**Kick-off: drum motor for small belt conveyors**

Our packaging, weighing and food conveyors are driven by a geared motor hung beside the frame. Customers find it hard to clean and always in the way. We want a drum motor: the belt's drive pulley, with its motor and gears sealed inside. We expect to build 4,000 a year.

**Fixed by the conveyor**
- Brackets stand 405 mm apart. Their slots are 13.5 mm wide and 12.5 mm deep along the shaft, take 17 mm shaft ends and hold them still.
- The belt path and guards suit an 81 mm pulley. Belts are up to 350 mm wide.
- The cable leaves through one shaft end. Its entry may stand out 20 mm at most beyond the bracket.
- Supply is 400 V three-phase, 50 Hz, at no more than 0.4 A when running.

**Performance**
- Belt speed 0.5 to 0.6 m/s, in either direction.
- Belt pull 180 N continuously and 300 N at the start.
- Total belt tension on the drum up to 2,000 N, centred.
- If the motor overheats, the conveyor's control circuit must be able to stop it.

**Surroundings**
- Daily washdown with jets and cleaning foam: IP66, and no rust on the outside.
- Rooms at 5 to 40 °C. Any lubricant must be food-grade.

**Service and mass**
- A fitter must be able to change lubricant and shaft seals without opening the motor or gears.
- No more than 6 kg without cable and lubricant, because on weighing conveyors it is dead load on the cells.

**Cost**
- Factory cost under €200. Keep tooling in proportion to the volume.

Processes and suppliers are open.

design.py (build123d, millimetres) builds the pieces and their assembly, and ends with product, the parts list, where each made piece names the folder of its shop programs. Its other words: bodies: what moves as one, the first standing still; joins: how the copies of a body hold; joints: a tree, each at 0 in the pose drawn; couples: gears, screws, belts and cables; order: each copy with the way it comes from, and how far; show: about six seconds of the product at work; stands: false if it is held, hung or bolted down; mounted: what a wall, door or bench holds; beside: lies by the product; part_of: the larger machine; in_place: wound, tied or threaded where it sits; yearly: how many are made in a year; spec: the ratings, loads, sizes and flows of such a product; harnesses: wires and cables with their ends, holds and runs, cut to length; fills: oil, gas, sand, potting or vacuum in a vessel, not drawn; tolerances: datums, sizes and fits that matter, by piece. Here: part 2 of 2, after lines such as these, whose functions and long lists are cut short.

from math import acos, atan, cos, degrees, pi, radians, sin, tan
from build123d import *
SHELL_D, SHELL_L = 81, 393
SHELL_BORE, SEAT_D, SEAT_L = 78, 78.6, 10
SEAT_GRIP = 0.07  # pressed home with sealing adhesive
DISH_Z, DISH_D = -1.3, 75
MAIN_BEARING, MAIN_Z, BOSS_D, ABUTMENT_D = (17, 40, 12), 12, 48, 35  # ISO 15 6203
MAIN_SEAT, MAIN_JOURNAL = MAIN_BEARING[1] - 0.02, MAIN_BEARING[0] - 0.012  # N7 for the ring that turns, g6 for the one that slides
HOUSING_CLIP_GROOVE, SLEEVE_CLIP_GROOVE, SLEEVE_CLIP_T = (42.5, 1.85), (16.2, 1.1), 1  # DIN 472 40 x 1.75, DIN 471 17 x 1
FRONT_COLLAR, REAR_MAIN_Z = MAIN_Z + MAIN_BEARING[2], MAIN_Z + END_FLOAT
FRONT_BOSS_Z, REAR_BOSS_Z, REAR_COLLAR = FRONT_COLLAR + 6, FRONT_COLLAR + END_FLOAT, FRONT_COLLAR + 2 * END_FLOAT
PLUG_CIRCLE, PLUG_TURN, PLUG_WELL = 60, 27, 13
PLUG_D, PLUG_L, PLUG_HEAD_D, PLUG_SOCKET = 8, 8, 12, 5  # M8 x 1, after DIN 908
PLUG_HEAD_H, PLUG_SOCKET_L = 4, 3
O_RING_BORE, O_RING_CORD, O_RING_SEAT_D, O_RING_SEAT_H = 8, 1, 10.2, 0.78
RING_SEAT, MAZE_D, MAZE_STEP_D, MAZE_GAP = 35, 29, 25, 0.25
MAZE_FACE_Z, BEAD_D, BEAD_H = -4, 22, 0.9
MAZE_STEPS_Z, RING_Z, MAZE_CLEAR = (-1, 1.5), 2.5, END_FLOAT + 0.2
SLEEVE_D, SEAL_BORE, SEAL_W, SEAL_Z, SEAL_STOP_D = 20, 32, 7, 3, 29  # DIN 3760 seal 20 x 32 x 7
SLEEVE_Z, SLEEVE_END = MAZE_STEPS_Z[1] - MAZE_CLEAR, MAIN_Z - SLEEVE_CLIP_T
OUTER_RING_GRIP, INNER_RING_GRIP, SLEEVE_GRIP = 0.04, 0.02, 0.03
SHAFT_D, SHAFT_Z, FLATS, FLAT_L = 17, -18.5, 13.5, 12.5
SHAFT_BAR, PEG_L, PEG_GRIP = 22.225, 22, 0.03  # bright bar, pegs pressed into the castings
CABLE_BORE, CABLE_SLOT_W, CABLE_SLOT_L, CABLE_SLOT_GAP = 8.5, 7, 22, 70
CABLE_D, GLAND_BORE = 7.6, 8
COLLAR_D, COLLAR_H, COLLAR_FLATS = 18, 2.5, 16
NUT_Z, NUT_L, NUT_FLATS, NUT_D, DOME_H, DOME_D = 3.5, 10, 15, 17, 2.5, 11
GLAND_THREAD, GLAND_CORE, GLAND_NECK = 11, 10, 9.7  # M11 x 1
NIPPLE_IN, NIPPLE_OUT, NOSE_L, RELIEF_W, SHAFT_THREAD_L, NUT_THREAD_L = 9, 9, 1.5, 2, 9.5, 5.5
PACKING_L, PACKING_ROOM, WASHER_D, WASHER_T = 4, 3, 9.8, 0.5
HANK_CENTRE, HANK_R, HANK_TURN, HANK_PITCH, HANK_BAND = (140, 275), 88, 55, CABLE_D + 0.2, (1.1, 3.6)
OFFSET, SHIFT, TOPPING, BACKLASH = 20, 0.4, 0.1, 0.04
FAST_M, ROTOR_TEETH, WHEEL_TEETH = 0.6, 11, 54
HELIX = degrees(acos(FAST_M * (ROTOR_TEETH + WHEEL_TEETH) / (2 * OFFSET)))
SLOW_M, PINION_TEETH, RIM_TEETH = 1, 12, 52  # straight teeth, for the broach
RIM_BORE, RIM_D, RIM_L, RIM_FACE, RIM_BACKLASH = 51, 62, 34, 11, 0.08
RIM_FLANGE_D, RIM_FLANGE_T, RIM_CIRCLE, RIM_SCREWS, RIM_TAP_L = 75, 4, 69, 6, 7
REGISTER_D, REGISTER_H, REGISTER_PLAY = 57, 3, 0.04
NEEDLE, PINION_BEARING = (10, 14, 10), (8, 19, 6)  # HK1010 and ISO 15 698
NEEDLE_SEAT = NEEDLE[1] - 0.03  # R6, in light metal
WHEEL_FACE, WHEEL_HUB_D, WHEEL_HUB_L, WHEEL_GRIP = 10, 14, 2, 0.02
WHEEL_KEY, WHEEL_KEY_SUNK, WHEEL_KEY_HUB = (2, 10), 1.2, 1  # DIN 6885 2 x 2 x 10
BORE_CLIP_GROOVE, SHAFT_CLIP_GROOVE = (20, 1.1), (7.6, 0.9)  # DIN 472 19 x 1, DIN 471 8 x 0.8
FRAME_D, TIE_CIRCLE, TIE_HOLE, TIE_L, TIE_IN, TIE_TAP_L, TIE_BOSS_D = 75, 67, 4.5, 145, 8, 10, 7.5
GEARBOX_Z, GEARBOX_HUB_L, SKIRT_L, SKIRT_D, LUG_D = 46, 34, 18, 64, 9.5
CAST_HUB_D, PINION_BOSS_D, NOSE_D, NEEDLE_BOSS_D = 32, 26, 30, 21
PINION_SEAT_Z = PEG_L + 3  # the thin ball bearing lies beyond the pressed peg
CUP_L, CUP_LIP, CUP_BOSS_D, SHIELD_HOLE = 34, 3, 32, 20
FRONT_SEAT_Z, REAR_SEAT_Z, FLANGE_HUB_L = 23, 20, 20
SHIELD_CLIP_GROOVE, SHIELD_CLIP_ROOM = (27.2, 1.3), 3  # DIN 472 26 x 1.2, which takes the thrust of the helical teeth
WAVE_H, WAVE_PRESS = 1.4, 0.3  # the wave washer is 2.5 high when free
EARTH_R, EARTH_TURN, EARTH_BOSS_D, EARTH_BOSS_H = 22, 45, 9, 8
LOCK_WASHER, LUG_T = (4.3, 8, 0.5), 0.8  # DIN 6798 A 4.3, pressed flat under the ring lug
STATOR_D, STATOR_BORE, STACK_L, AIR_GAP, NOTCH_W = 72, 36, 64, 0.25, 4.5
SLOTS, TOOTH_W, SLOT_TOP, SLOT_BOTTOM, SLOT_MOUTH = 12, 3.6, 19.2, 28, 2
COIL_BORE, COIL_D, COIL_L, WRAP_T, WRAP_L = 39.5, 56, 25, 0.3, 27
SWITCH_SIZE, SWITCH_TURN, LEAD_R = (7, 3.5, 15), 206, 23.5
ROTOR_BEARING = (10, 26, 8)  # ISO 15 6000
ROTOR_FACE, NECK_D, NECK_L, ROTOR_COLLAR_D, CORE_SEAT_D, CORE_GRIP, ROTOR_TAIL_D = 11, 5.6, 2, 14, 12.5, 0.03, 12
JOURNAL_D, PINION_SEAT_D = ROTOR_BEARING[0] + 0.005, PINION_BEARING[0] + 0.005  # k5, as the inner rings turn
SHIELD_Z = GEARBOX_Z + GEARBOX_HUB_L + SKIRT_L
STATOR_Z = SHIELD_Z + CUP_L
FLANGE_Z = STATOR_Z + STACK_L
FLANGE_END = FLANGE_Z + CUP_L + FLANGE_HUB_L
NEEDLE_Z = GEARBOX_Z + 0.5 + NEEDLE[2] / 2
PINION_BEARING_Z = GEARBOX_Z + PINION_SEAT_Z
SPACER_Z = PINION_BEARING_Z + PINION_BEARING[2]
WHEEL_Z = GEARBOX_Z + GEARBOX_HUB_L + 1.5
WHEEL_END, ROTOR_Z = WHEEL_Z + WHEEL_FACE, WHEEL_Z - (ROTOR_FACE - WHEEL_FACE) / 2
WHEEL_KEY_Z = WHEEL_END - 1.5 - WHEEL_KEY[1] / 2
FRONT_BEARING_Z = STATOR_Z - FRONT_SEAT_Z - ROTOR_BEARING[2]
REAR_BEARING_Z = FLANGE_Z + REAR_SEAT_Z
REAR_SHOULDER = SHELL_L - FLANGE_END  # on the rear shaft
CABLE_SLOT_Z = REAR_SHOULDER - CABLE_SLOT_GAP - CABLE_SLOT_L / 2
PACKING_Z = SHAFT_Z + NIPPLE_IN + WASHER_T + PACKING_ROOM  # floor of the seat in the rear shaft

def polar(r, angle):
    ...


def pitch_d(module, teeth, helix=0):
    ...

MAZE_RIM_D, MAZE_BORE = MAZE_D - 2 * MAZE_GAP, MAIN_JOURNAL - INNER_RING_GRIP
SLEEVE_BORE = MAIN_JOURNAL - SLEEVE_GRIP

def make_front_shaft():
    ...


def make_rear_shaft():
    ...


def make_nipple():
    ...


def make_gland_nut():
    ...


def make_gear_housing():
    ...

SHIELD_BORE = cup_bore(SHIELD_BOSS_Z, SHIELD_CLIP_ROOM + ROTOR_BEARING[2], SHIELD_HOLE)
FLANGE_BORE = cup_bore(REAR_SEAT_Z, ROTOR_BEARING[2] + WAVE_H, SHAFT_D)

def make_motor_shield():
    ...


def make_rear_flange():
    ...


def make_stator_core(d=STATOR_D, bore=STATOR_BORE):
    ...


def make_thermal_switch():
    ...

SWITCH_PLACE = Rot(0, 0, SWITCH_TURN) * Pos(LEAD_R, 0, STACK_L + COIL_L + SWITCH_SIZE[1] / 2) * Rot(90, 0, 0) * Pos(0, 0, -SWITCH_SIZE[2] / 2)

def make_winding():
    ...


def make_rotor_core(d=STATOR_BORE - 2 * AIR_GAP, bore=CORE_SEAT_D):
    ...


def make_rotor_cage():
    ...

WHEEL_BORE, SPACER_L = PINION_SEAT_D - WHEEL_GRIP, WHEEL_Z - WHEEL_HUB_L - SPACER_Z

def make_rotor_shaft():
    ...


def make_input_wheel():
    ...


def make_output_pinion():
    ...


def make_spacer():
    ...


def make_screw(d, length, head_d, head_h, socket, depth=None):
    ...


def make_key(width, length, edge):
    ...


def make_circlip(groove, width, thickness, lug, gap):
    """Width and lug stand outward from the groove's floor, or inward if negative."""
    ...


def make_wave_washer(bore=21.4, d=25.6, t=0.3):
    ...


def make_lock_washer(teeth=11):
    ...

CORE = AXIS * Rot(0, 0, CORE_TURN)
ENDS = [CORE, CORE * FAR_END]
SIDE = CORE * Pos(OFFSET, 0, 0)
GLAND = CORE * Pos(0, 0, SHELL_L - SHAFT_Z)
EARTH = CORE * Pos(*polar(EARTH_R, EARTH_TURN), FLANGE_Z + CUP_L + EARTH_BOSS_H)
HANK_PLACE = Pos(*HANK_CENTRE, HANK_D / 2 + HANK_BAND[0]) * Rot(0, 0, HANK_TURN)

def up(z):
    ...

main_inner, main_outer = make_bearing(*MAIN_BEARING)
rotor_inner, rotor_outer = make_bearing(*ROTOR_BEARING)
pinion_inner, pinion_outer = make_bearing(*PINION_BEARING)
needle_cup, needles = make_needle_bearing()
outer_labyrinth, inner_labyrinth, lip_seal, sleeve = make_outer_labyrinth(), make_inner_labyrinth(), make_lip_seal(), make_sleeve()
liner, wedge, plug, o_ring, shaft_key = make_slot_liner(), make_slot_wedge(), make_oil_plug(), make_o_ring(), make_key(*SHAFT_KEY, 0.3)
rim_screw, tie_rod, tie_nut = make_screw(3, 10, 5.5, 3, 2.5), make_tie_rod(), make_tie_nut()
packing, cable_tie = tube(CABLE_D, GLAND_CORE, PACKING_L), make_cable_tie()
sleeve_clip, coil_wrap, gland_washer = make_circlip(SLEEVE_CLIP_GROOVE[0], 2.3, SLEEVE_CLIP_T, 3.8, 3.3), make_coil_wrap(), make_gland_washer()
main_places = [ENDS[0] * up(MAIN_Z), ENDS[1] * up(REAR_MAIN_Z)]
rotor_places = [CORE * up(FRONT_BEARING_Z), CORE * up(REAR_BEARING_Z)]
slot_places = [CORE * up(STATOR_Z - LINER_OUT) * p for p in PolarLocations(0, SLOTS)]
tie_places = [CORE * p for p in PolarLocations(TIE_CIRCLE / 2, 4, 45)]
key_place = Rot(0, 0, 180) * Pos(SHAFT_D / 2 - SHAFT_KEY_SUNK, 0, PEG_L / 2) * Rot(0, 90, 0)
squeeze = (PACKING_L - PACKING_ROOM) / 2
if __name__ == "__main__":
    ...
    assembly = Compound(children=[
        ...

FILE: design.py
        *[CORE * up(SEAT_L + RIM_FLANGE_T) * p * rim_screw for p in PolarLocations(RIM_CIRCLE / 2, RIM_SCREWS)],  # Rim screw with thread lock
        *[end * outer_labyrinth for end in ENDS],  # Outer labyrinth ring
        *[end * inner_labyrinth for end in ENDS],  # Inner labyrinth ring
        *[end * up(SEAL_Z) * lip_seal for end in ENDS],  # Lip seal
        *[end * sleeve for end in ENDS],  # Seal sleeve
        *[end * up(SLEEVE_END) * sleeve_clip for end in ENDS],  # Sleeve circlip
        CORE * up(FRONT_COLLAR) * make_circlip(HOUSING_CLIP_GROOVE[0], -3.9, 1.75, -5.8, 7),  # Housing circlip-1
        *[p * main_inner for p in main_places],  # Main bearing inner
        *[p * main_outer for p in main_places],  # Main bearing outer
        ENDS[0] * make_front_shaft(),  # Front shaft-1
        ENDS[1] * make_rear_shaft(),  # Rear shaft-1
        *[end * up(z) * key_place * shaft_key for end, z in zip(ENDS, (GEARBOX_Z, REAR_SHOULDER))],  # Shaft key
        CORE * up(GEARBOX_Z) * make_gear_housing(),  # Gear housing-1
        SIDE * make_output_pinion(),  # Output pinion-1
        SIDE * up(NEEDLE_Z) * needle_cup,  # Needle bearing cup-1
        SIDE * up(NEEDLE_Z) * needles,  # Needle bearing needles-1
        SIDE * up(PINION_BEARING_Z) * pinion_inner,  # Pinion bearing inner-1
        SIDE * up(PINION_BEARING_Z) * pinion_outer,  # Pinion bearing outer-1
        SIDE * up(SPACER_Z) * make_circlip(BORE_CLIP_GROOVE[0], -2.2, 1, -4.1, 5),  # Bore circlip-1
        SIDE * up(SPACER_Z) * make_spacer(),  # Spacer-1
        SIDE * Pos(PINION_BEARING[0] / 2 - WHEEL_KEY_SUNK, 0, WHEEL_KEY_Z) * Rot(0, 90, 0) * make_key(*WHEEL_KEY, 0.2),  # Wheel key-1
        SIDE * up(WHEEL_Z) * make_input_wheel(),  # Input wheel-1
        SIDE * up(WHEEL_END) * make_circlip(SHAFT_CLIP_GROOVE[0], 1.5, 0.8, 3.2, 1.8),  # Shaft circlip-1
        CORE * up(STATOR_Z) * Rot(180, 0, 0) * make_motor_shield(),  # Motor shield-1
        CORE * up(STATOR_Z - FRONT_SEAT_Z) * make_circlip(SHIELD_CLIP_GROOVE[0], -2.8, 1.2, -4.7, 5.3),  # Shield circlip-1
        CORE * make_rotor_shaft(),  # Rotor shaft-1
        CORE * up(STATOR_Z) * make_rotor_core(),  # Rotor core-1
        CORE * up(STATOR_Z) * make_rotor_cage(),  # Rotor cage-1
        *[p * rotor_inner for p in rotor_places],  # Rotor bearing inner
        *[p * rotor_outer for p in rotor_places],  # Rotor bearing outer
        rotor_places[1] * up(ROTOR_BEARING[2] - WAVE_PRESS / 2) * make_wave_washer(),  # Wave washer-1
        CORE * up(STATOR_Z) * make_stator_core(),  # Stator core-1
        *[p * liner for p in slot_places],  # Slot liner
        *[p * wedge for p in slot_places],  # Slot wedge
        CORE * up(STATOR_Z) * make_winding(),  # Stator winding-1
        *[CORE * up(z) * coil_wrap for z in (STATOR_Z - WRAP_L, FLANGE_Z)],  # Coil wrap
        CORE * up(STATOR_Z) * SWITCH_PLACE * make_thermal_switch(),  # Thermal switch-1
        CORE * up(FLANGE_Z) * make_rear_flange(),  # Rear flange-1
        *[p * up(SHIELD_Z - TIE_IN + TIE_L) * tie_rod for p in tie_places],  # Tie rod
        *[p * up(FLANGE_Z + CUP_L) * tie_nut for p in tie_places],  # Tie nut with thread lock
        EARTH * make_lock_washer(),  # Earth lock washer-1
        EARTH * up(LOCK_WASHER[2] + LUG_T) * make_screw(4, 10, 7, 4, 3),  # Earth screw-1
        *[GLAND * up(z - squeeze) * packing for z in (SHAFT_Z - PACKING_Z, NIPPLE_OUT)],  # Cable seal
        *[GLAND * up(z) * gland_washer for z in (-NIPPLE_IN - WASHER_T, NIPPLE_OUT + PACKING_ROOM)],  # Gland washer
        GLAND * make_nipple(),  # Connection nipple-1
        GLAND * up(NUT_Z) * make_gland_nut(),  # Gland nut-1
        *[HANK_PLACE * p * Rot(90, 0, 0) * cable_tie for p in PolarLocations(HANK_R, 2)],  # Cable tie
    ])


def at(place, x=0, y=0, z=0):
    return [round(v, 2) for v in (place * Pos(x, y, z)).position]


def way(x, y, z):
    """A direction of the core, in the product's frame."""
    return [round(v, 4) for v in (CORE * Pos(x, y, z)).position - CORE.position]


def made(folder, material, finish, **more):
    return {"folder": folder, "material": material, "finish": finish, **more}


def bought(name, material, finish, grams, **more):
    return {"bought": name, "material": material, "finish": finish, "grams": grams, **more}


def copies(name, count=2):
    return [f"{name}-{n + 1}" for n in range(count)]


def bearing(name, n=1):
    return [f"{name} bearing inner-{n}", f"{name} bearing outer-{n}"]


def fine_thread(male, d, start, end, x=0):
    return {"male": male, "d": d, "pitch": 1, "from": [x, 0, start], "to": [x, 0, end]}


def fit(d, z, size, x=0, **more):
    """A round face with its limits."""
    return {"at": [x, d / 2, z], "size": size, **more}


def level(d, z, band):
    """A plane face that lies within so much of its place, each way."""
    return {"at": [0, d / 2, z], "place": band}


def drawing(d, z, *features):
    """Datum A is the face at (d, z), datum B the first of the features."""
    return {"general": "ISO 2768-mK", "datums": [[0, d / 2, z], features[0]["at"]], "features": list(features)}


def housing_drawing(shoulder, *more):
    return drawing(SHELL_D - 2, 0, fit(SEAT_D + SEAT_GRIP, SEAT_L / 2, "js7"), fit(MAIN_SEAT, shoulder + 5, "JS7", position=0.03, ra=1.6),
                   level(ABUTMENT_D + 2, shoulder, 0.05), fit(SEAL_BORE, SEAL_Z + 4, "H8", position=0.08, ra=1.6), fit(RING_SEAT, 0, "H7", position=0.08), *more)


def shaft_drawing(collar, shoulder, *more):
    return drawing(SHAFT_BAR - 2, collar, fit(MAIN_JOURNAL, collar - 5, "js6", ra=0.8), level(SHAFT_D - 0.4, MAIN_Z, 0.05),
                   fit(SHAFT_D + PEG_GRIP, shoulder + 5, "js6", position=0.03), level(SHAFT_BAR - 2, shoulder, 0.1), *more)


def cup_drawing(bore, *more):
    floor = bore[1][-1][1]
    return drawing(STATOR_D - 2, 0, fit(STATOR_D + REGISTER_PLAY, -CUP_LIP / 2, "JS7"), fit(ROTOR_BEARING[1], floor - 4, "H7", position=0.03, ra=1.6),
                   level(ROTOR_BEARING[1] - 3, floor, 0.05), *more)


def put(names, side, travel, **more):
    return {"put": [names] if isinstance(names, str) else names, "from": side, "travel": travel, **more}


FRONT, REAR = [0, -1, 0], [0, 1, 0]
CAGE_MELT = "rotor aluminium 99.7 (AA 170.1), 57% IACS or more on the end ring; no housing alloy"
RATIO = WHEEL_TEETH / ROTOR_TEETH * RIM_TEETH / PINION_TEETH

# ---------------------------------------------------------------- wiring
STRIP_Z, LEAD_TURNS = SHELL_L - CABLE_SLOT_Z + CABLE_SLOT_L / 2 - 2, (173, 191)
TIE_Z, SPLICE_Z, SHAFT_TIE_Z = FLANGE_END - 5, FLANGE_END + 27, FLANGE_END + 59
SEAL_STATION, GLAND_STATION = SHELL_L - PACKING_Z + PACKING_ROOM / 2, SHELL_L - SHAFT_Z + NIPPLE_OUT + PACKING_ROOM / 2
HANK = [*[polar(HANK_PITCH, 90 - 60 * n) for n in range(5)], (0, 0), polar(HANK_PITCH, 150)]  # the place of each turn in the bundle
HALF_TURNS = 2 * len(HANK) - 1
CORES = [("U", "splice.1", "0.5 mm2 white", 0.34), ("V", "splice.2", "0.5 mm2 white", 0.34), ("W", "splice.3", "0.5 mm2 white", 0.34),
         ("T1", "splice.4", "0.34 mm2 red", 0.1), ("T2", "splice.5", "0.34 mm2 white", 0.1),
         ("PE", "earth.1", "0.5 mm2 green-yellow", 0), ("PE", "earth.1", "0.34 mm2 grey", 0)]  # the last is the screen's drain wire
LEADS = ["coil.1", "coil.2", "coil.3", "switch.1", "switch.2"]


def in_hank(turns):
    """Where the cable lies after so many turns."""
    r, z = HANK[int(turns)]
    return at(HANK_PLACE * Rot(0, 0, -360 * turns), HANK_R + r, 0, z)


def hank_hold(half):
    return {"by": f"Cable tie-{half % 2 + 1}", "at": in_hank(half / 2), "along": [*polar(1, HANK_TURN - 90 - 180 * half), 0]}


def half_turn(half):
    length = pi * (HANK_R + (HANK[half // 2][0] + HANK[(half + 1) // 2][0]) / 2)
    return [round(length, 1), *[in_hank(half / 2 + k / 12) for k in (1, 2, 3, 4, 5)], f"hank{half + 1}"]


def lead_end(on, turn, z):
    return {"on": on, "by": "lead", "at": at(CORE, *polar(LEAD_R, turn), z), "out": REAR, "row": way(*polar(1, turn + 90), 0), "pitch": 2.6}


SPLICE = {"by": "splice", "at": at(CORE, -CAST_HUB_D / 2, 0, SPLICE_Z), "row": way(0, -1, 0), "pitch": 4}

# The stator comes with its leads laced in. They are fed through a window, and insulated crimps join them to the cable beside the rear shaft.
stator_leads = {
    "name": "Stator leads", "after": "@rear flange",
    "ends": {"coil": lead_end("Stator winding-1", LEAD_TURNS[0], FLANGE_Z + COIL_L),
             "switch": lead_end("Thermal switch-1", LEAD_TURNS[1], FLANGE_Z + COIL_L + SWITCH_SIZE[1]),
             "splice": {**SPLICE, "along": FRONT, "mates": "Supply.splice"}},
    "holds": {"tie": {"tie": "Rear flange-1", "at": at(CORE, -CAST_HUB_D / 2 - 2.2, 0, TIE_Z), "along": REAR}},
    "runs": [["coil", 25, "tie"], ["switch", 22.5, "tie"], ["tie", 33, "splice"]],
    "wires": [[net, lead, pin, f"{size} PTFE", amps] for lead, (net, pin, size, amps) in zip(LEADS, CORES)],
}

# The thermal switch lies in the conveyor's control circuit, at 250 V or less; the fuses and the overload relay are the conveyor's.
# The earth core bonds frame and shafts, and the shell through its bearings.
supply = {
    "name": "Supply", "after": "Earth screw-1",
    "ends": {
        "splice": {**SPLICE, "along": REAR, "mates": "Stator leads.splice"},
        "earth": {"on": "Earth lock washer-1", "by": "ring M4", "at": at(EARTH, z=LOCK_WASHER[2]), "out": way(*polar(1, EARTH_TURN + 90), 0), "row": REAR, "fitted_in_place": True},
        "inner": {"on": "Rear shaft-1", "by": "strip", "at": at(CORE, z=STRIP_Z), "along": REAR},
        "outer": {"by": "strip", "at": at(HANK_PLACE, -45, 55, 10), "along": [*polar(1, HANK_TURN + 25), 0]},
        "supply": {"by": "open", "at": at(HANK_PLACE, 12, 52, 10), "out": [*polar(1, HANK_TURN + 160), 0], "row": [*polar(1, HANK_TURN + 70), 0], "pitch": 4, "fitted_in_place": True},
    },
    "holds": {
        "earth tie": {"tie": "Rear shaft-1", "at": at(CORE, 0, SHAFT_BAR / 2 + 2, SPLICE_Z), "along": REAR},
        "shaft tie": {"tie": "Rear shaft-1", "at": at(CORE, -SHAFT_BAR / 2 - 3.2, 0, SHAFT_TIE_Z), "along": REAR},
        "seal": {"by": "Cable seal-1", "at": at(CORE, z=SEAL_STATION), "along": REAR},
        "gland": {"by": "Cable seal-2", "at": at(CORE, z=GLAND_STATION), "along": REAR},
        **{f"hank{half}": hank_hold(half) for half in range(HALF_TURNS + 1)},  # each tie grips all seven turns as one bundle
    },
    "runs": [["splice", 33, "shaft tie"], ["earth", 55, at(CORE, *polar(EARTH_R, 105), TIE_Z), "earth tie", 43, "shaft tie"],
             {"via": ["shaft tie", 38, at(CORE, -SHAFT_BAR / 2 - 3, 0, SHELL_L - CABLE_SLOT_Z - 8), "inner"], "cover": "white sleeve"},  # over the edge of the slot
             ["inner", SEAL_STATION - STRIP_Z, "seal", GLAND_STATION - SEAL_STATION, "gland"],
             ["gland", 295, [20, 462, 38], [70, 462, 34], [135, 395, 26], "hank0"],  # bent no tighter than the screen bears
             ["hank0", *[leg for half in range(HALF_TURNS) for leg in half_turn(half)], 73, "outer", 60, "supply"]],
    "cables": [{"kind": "4x0.5+2x0.34 screened orange cable", "d": CABLE_D, "from": "inner", "to": "outer",  # filled between its cores, against the oil
                "cores": [[net, str(n + 1), str(n + 1), size, amps] for n, (net, _, size, amps) in enumerate(CORES)]}],
    "wires": [wire for n, (net, pin, size, amps) in enumerate(CORES)
              for wire in ([net, pin, f"inner.{n + 1}", size, amps], [net, f"outer.{n + 1}", f"supply.{n + 1}", size, amps])],
}

product = {
    "name": "Stainless conveyor drum motor",
    "yearly": 4000,
    "part_of": "belt conveyor",
    "stands": False,
    "mounted": ["Front shaft-1", "Rear shaft-1"],
    "beside": copies("Cable tie"),
    "pieces": {
        "Shell": made("shell", "stainless steel 304", "brushed stainless steel"),
        "Front housing": made("front_housing", "stainless steel 304", "stainless steel"),
        "Rear housing": made("rear_housing", "stainless steel 304", "stainless steel",
                             threads=[fine_thread(False, PLUG_D, DISH_Z + PLUG_HEAD_H + O_RING_SEAT_H, SEAT_L, side * PLUG_CIRCLE / 2) for side in (-1, 1)]),
        "Geared rim": made("geared_rim", "alloy steel 42CrMo4", "grey steel"),
        "Outer labyrinth ring": made("outer_labyrinth", "stainless steel 303", "stainless steel"),
        "Inner labyrinth ring": made("inner_labyrinth", "stainless steel 303", "stainless steel"),
        "Seal sleeve": made("sleeve", "stainless steel 420", "stainless steel"),
        "Front shaft": made("front_shaft", "stainless steel 303", "stainless steel"),
        "Rear shaft": made("rear_shaft", "stainless steel 303", "stainless steel", threads=[fine_thread(False, GLAND_THREAD, SHAFT_Z, SHAFT_Z + SHAFT_THREAD_L)]),
        "Gear housing": made("gear_housing", "aluminium A380", "aluminium"),
        "Motor shield": made("motor_shield", "aluminium A380", "aluminium"),
        "Rear flange": made("rear_flange", "aluminium A380", "aluminium"),
        "Output pinion": made("output_pinion", "case-hardening steel 16MnCr5", "bright steel"),
        "Input wheel": made("input_wheel", "case-hardening steel 16MnCr5", "bright steel"),
        "Spacer": made("spacer", "free-cutting steel 11SMnPb30", "bright steel"),
        "Rotor shaft": made("rotor_shaft", "case-hardening steel 16MnCr5", "bright steel"),
        "Rotor core": made("rotor_core", "electrical steel M400-50A", "grey steel"),
        "Rotor cage": made("rotor_cage", "aluminium A380", "aluminium", melt=CAGE_MELT),
        "Stator core": made("stator_core", "electrical steel M400-50A", "grey steel"),
        "Slot liner": made("slot_liner", "polyester film", "white plastic"),
        "Slot wedge": made("slot_wedge", "polyester film", "white plastic"),
        "Stator winding": made("winding", "copper winding", "copper"),  # six coils in star with phase separators and lacing, as one body
        "Coil wrap": made("coil_wrap", "insulation winding", "white plastic"),
        "Connection nipple": made("nipple", "brass C360", "nickel", threads=[fine_thread(True, GLAND_THREAD, NOSE_L - NIPPLE_IN, -RELIEF_W),
                                                                             fine_thread(True, GLAND_THREAD, COLLAR_H + RELIEF_W, NIPPLE_OUT - NOSE_L)]),
        "Gland nut": made("gland_nut", "brass C360", "nickel", threads=[fine_thread(False, GLAND_THREAD, 0, NUT_THREAD_L)]),
        "Gland washer": made("gland_washer", "stainless steel 303", "stainless steel"),
        **{f"{name} bearing {ring}": {"bought": f"BEARING {number}"}
           for name, number in (("Main", 6203), ("Rotor", 6000), ("Pinion", 698)) for ring in ("inner", "outer")},
        "Needle bearing cup": bought("drawn cup needle bearing HK1010, 10 x 14 x 10", "case-hardened sheet steel", "bright steel", 2.3),
        "Needle bearing needles": bought("drawn cup needle bearing HK1010, 10 x 14 x 10", "bearing steel 100Cr6", "bright steel", 1.8),
        "Lip seal": bought("rotary shaft seal 20 x 32 x 7, type AS, FKM", "rubber FKM", "brown rubber", 8),  # at its fitted sizes
        "Oil plug": bought("screw plug M8x1, collar 12 x 4, hexagon socket 5 x 3, stainless A2", "stainless steel 304", "stainless steel", 5,
                           threads=[fine_thread(True, PLUG_D, -1.5, -PLUG_L)]),
        "Plug O-ring": {"bought": "ORING 8x1", "material": "rubber FKM"},
        "Rim screw with thread lock": {"bought": "ISO4762 M3x10"},
        "Tie rod": {"bought": f"ROD M4x{TIE_L}"},  # set into the gear housing with thread lock
        "Tie nut with thread lock": {"bought": "ISO4032 M4"},
        "Earth screw": {"bought": "ISO4762 M4x10", "finish": "zinc steel"},
        "Earth lock washer": bought("serrated lock washer DIN 6798 A 4.3, 8 x 0.5", "spring steel", "zinc steel", 0.1),
        "Shaft key": bought("parallel key DIN6885 A 5 x 5 x 16, steel C45", "steel C45", "bright steel", 2.9),
        "Wheel key": bought("parallel key DIN6885 A 2 x 2 x 10, steel C45", "steel C45", "bright steel", 0.3),
        "Bore circlip": bought("bore circlip DIN 472 19 x 1, groove 20 x 1.1", "spring steel", "blackened spring steel", 0.8, flexible=True),
        "Shaft circlip": bought("shaft circlip DIN 471 8 x 0.8, groove 7.6 x 0.9", "spring steel", "blackened spring steel", 0.2, flexible=True),
        "Housing circlip": bought("bore circlip DIN 472 40 x 1.75, groove 42.5 x 1.85", "spring steel", "blackened spring steel", 5, flexible=True),
        "Sleeve circlip": bought("shaft circlip DIN 471 17 x 1, groove 16.2 x 1.1", "spring steel", "blackened spring steel", 0.8, flexible=True),
        "Shield circlip": bought("bore circlip DIN 472 26 x 1.2, groove 27.2 x 1.3", "spring steel", "blackened spring steel", 1.6, flexible=True),
        "Wave washer": bought("wave spring washer for bearing 6000, 25.6 x 21.4 x 0.3, free height 2.5, 40 N at 1.4", "spring steel", "bright steel", 0.4, flexible=True),
        "Thermal switch": bought("bimetal winding protector 130 C, opens when hot, 250 V 2 A, insulated", "PBT-GF30", "white plastic", 2),
        "Cable seal": bought("cable gland sealing ring 7.6 x 10 x 4, FKM", "rubber FKM", "black rubber", 0.2),
        "Cable tie": bought("cable tie 3.6 x 100, natural", "PA6", "white plastic", 0.5, flexible=True),
    },
    "bodies": {
        "core": ["Gear housing-1"],
        "rotor": ["Rotor shaft-1", "Rotor core-1", "Rotor cage-1", *copies("Rotor bearing inner")],
        "countershaft": ["Output pinion-1", "Needle bearing needles-1", "Pinion bearing inner-1", "Spacer-1", "Wheel key-1", "Input wheel-1", "Shaft circlip-1"],
        "drum": ["Shell-1", "Front housing-1", "Rear housing-1", "Geared rim-1", *copies("Rim screw with thread lock", RIM_SCREWS), *copies("Oil plug"),
                 *copies("Plug O-ring"), *copies("Outer labyrinth ring"), *copies("Lip seal"), *copies("Main bearing outer"), "Housing circlip-1"],
    },
    "joins": [  # the main bearings slide onto the shafts: the front one is shut between collar and circlip, the rear one floats between them
        *[[f"{name}-{n}", holder, "press"] for n, end in ((1, "Front"), (2, "Rear")) for holder, names in (
            (f"{end} housing-1", ("Main bearing outer", "Lip seal", "Outer labyrinth ring")),
            (f"{end} shaft-1", ("Seal sleeve", "Inner labyrinth ring")),
            ("Rotor shaft-1", ("Rotor bearing inner",))) for name in names],
        *[[f"{end} housing-1", "Shell-1", how] for end in ("Front", "Rear") for how in ("press", "glue")],  # anaerobic retaining adhesive, which also seals
        ["Front shaft-1", "Gear housing-1", "press"], ["Rear shaft-1", "Rear flange-1", "press"],
        ["Needle bearing cup-1", "Gear housing-1", "press"], ["Pinion bearing inner-1", "Output pinion-1", "press"],
        ["Input wheel-1", "Output pinion-1", "press"],
        ["Rotor core-1", "Rotor shaft-1", "press"], ["Rotor cage-1", "Rotor core-1", "overmould"],
        *[[name, "Stator core-1", "glue"] for name in copies("Slot liner", SLOTS) + copies("Slot wedge", SLOTS)],  # impregnating resin
        *[[name, "Stator winding-1", "glue"] for name in copies("Slot liner", SLOTS) + copies("Coil wrap") + ["Thermal switch-1"]],
    ],
    "joints": [
        {"name": "rotor", "type": "hinge", "on": "core", "moves": "rotor", "at": at(CORE, z=STATOR_Z), "axis": REAR},
        {"name": "countershaft", "type": "hinge", "on": "core", "moves": "countershaft", "at": at(SIDE, z=PINION_BEARING_Z), "axis": REAR},
        {"name": "drum", "type": "hinge", "on": "core", "moves": "drum", "at": at(CORE, z=MAIN_Z), "axis": REAR},
    ],
    "couples": [
        {"follows": "countershaft", "drive": "rotor", "ratio": -ROTOR_TEETH / WHEEL_TEETH, "between": ["Input wheel-1", "Rotor shaft-1"]},
        {"follows": "drum", "drive": "countershaft", "ratio": PINION_TEETH / RIM_TEETH, "between": ["Geared rim-1", "Output pinion-1"]},
    ],
    "order": [
        {"put": ["Gear housing-1"]},
        {"group": "front shaft", "steps": [{"put": ["Front shaft-1"]}, put("Shaft key-1", way(-1, 0, 0), 15)]},
        put("@front shaft", FRONT, 45),
        put(["Needle bearing cup-1", "Needle bearing needles-1"], FRONT, 85),
        put(bearing("Pinion"), REAR, 40),
        put("Bore circlip-1", REAR, 30),
        put("Output pinion-1", FRONT, 120),
        put("Spacer-1", REAR, 30),
        put("Wheel key-1", way(1, 0, 0), 25),
        put("Input wheel-1", REAR, 30),
        put("Shaft circlip-1", REAR, 15),
        {"group": "rotor", "steps": [{"put": ["Rotor core-1"]}, put("Rotor cage-1", REAR, 85),  # the cage is cast in place
                                     put("Rotor shaft-1", FRONT, 110), put(bearing("Rotor", 2), REAR, 15)]},
        {"group": "shield", "steps": [{"put": ["Motor shield-1"]}, put(bearing("Rotor"), REAR, 40), put("Shield circlip-1", REAR, 35),
                                      put("@rotor", REAR, 60)]},  # a tube backs the inner ring through the shield's hole
        put("@shield", REAR, 25, lead=pi * pitch_d(FAST_M, ROTOR_TEETH, HELIX) / tan(radians(HELIX)), at=at(CORE)),
        {"group": "stator", "steps": [{"put": ["Stator core-1"]}, put(copies("Slot liner", SLOTS), REAR, 75),
                                      put(copies("Slot wedge", SLOTS), REAR, 75), {"put": ["Stator winding-1"], "in_place": "wound"},  # drawn in together
                                      {"put": copies("Coil wrap"), "in_place": "wound"}, put("Thermal switch-1", REAR, 20)]},
        put("@stator", REAR, 130),
        {"group": "rear flange", "steps": [{"put": ["Rear shaft-1"]}, put("Shaft key-2", way(-1, 0, 0), 15), put("Rear flange-1", FRONT, 30),
                                           put("Wave washer-1", FRONT, 45)]},
        put("@rear flange", REAR, 45),  # the stator's five leads are fed through a window
        put(copies("Tie rod", 4), REAR, 150),
        put(copies("Tie nut with thread lock", 4), REAR, 15),  # tightened with the flats of both shafts in line in one jig
        put("Earth lock washer-1", REAR, 20),
        put("Earth screw-1", REAR, 20),
        {"group": "front end", "steps": [{"put": ["Front housing-1"]}, put(bearing("Main"), REAR, 25), put("Housing circlip-1", REAR, 15),
                                         put("Geared rim-1", REAR, 30), put(copies("Rim screw with thread lock", RIM_SCREWS), REAR, 45)]},
        put("@front end", FRONT, 70),
        put("Shell-1", REAR, 420),  # this and all later rings from the rear are threaded over the uncoiled cable
        {"group": "rear end", "steps": [{"put": ["Rear housing-1"]}, put(bearing("Main", 2), FRONT, 20)]},
        put("@rear end", REAR, 50),
        *[put(f"{name}-{n}", side, 35) for n, side in ((1, FRONT), (2, REAR)) for name in ("Sleeve circlip", "Seal sleeve", "Lip seal", "Outer labyrinth ring", "Inner labyrinth ring")],
        *[put(name, REAR, 25) for name in ("Cable seal-1", "Gland washer-1", "Connection nipple-1", "Cable seal-2", "Gland washer-2", "Gland nut-1")],
        put(copies("Plug O-ring"), REAR, 15),
        put(copies("Oil plug"), REAR, 20),
        {"put": copies("Cable tie"), "in_place": "tied"},
    ],
    "tolerances": {
        "Shell": drawing(SHELL_D - 1, 0, fit(SEAT_D, SEAT_L / 2, "H7"), fit(SEAT_D, SHELL_L - SEAT_L / 2, "H7", position=0.1), level(SHELL_D - 1, SHELL_L, 0.15)),
        "Front housing": housing_drawing(MAIN_Z, fit(REGISTER_D - REGISTER_PLAY, SEAT_L + 1, "h7", position=0.03),
                                         level(MAIN_SEAT + 1, FRONT_COLLAR + HOUSING_CLIP_GROOVE[1], 0.05)),
        "Rear housing": housing_drawing(REAR_MAIN_Z),
        "Geared rim": drawing(RIM_D, 0, fit(REGISTER_D, REGISTER_H, "H7")),
        "Outer labyrinth ring": drawing(MAZE_D, RING_Z, fit(RING_SEAT + OUTER_RING_GRIP, 0, "js7")),
        "Inner labyrinth ring": drawing(SLEEVE_D, SLEEVE_Z, fit(MAZE_BORE, MAZE_FACE_Z + 2, "JS7")),
        "Seal sleeve": drawing(SLEEVE_D - 1, SLEEVE_END, fit(SLEEVE_BORE, SEAL_Z + 4, "JS6"), fit(SLEEVE_D, SEAL_Z + 4, "h9", position=0.03, ra=0.4)),
        "Front shaft": shaft_drawing(FRONT_COLLAR, GEARBOX_Z),
        "Rear shaft": shaft_drawing(REAR_COLLAR, REAR_SHOULDER, level(GLAND_CORE - 0.7, PACKING_Z, 0.1)),
        "Gear housing": drawing(REGISTER_D + 3, SHIELD_Z - GEARBOX_Z, fit(REGISTER_D, SHIELD_Z - GEARBOX_Z - 2, "H8"), level(SHAFT_BAR, 0, 0.1),
                                fit(SHAFT_D, PEG_L / 2, "H7", position=0.04),
                                fit(NEEDLE_SEAT, 5, "JS6", OFFSET, position=0.04), fit(PINION_BEARING[1], PINION_SEAT_Z + 3, "JS7", OFFSET, position=0.04)),
        "Motor shield": cup_drawing(SHIELD_BORE, fit(REGISTER_D - REGISTER_PLAY, CUP_L + 1, "js7", position=0.04), level(SKIRT_D, CUP_L, 0.05),
                                    level(ROTOR_BEARING[1] + 0.6, FRONT_SEAT_Z - SHIELD_CLIP_GROOVE[1], 0.05)),
        "Rear flange": cup_drawing(FLANGE_BORE, fit(SHAFT_D, CUP_L + 10, "H7", position=0.03), level(SHAFT_BAR, CUP_L + FLANGE_HUB_L, 0.1)),
        "Stator core": drawing(STATOR_D - 2, 0, fit(STATOR_D, STACK_L / 2, "js7"), level(STATOR_D - 2, STACK_L, 0.25)),
        "Rotor core": drawing(ROTOR_COLLAR_D, 0, fit(CORE_SEAT_D, STACK_L / 2, "H7"), fit(STATOR_BORE - 2 * AIR_GAP, STACK_L / 2, "h7", position=0.03)),
        "Rotor shaft": drawing(ROTOR_TAIL_D, STATOR_Z - FRONT_SEAT_Z, fit(JOURNAL_D, FRONT_BEARING_Z + 4, "js5"), fit(JOURNAL_D, REAR_BEARING_Z + 4, "js5", position=0.02),
                               fit(CORE_SEAT_D + CORE_GRIP, STATOR_Z + 5, "js6", position=0.02), level(ROTOR_TAIL_D - 1, REAR_BEARING_Z, 0.1)),
        "Output pinion": drawing(PINION_SEAT_D + 1, PINION_BEARING_Z, fit(PINION_SEAT_D, PINION_BEARING_Z + 3, "js5"), fit(NEEDLE[0], NEEDLE_Z, "h5", ra=0.2)),
        "Input wheel": drawing(WHEEL_HUB_D - 2, -WHEEL_HUB_L, fit(WHEEL_BORE, WHEEL_FACE / 2, "H6")),
    },
    "harnesses": [stator_leads, supply],
    "fills": [{"in": "Shell-1", "of": "food-grade gear oil ISO VG 68", "litres": 0.25}],  # the shell carries it round to the gears; mounted countershaft down, the wheel dips
    "show": [{"move": {"rotor": round(2 * 360 * RATIO)}, "seconds": 6, "steady": True}],
    "spec": {
        "size": [SHELL_D, SHELL_L - 2 * SHAFT_Z + NUT_Z + NUT_L, SHELL_D], "grams": 6140,  # with 220 g of oil
        "volts": 400, "watts": 120, "rpm": 2778, "ip": 66, "use": "wet", "celsius": [5, 40],
        "mates": [["Front shaft-1", "flats 13.5 on 17"], ["Rear shaft-1", "flats 13.5 on 17"]],  # the trade's bracket slot, no public standard
        "work": [{"drive": "rotor", "by": "motor", "out": "drum", "newtons": 8400, "rated": 412}],
        "loads": [{"on": "Shell-1", "newtons": 2000, "way": way(0, 1, 0)}, {"joint": "drum", "newton_metres": 8.4}],
    },
}
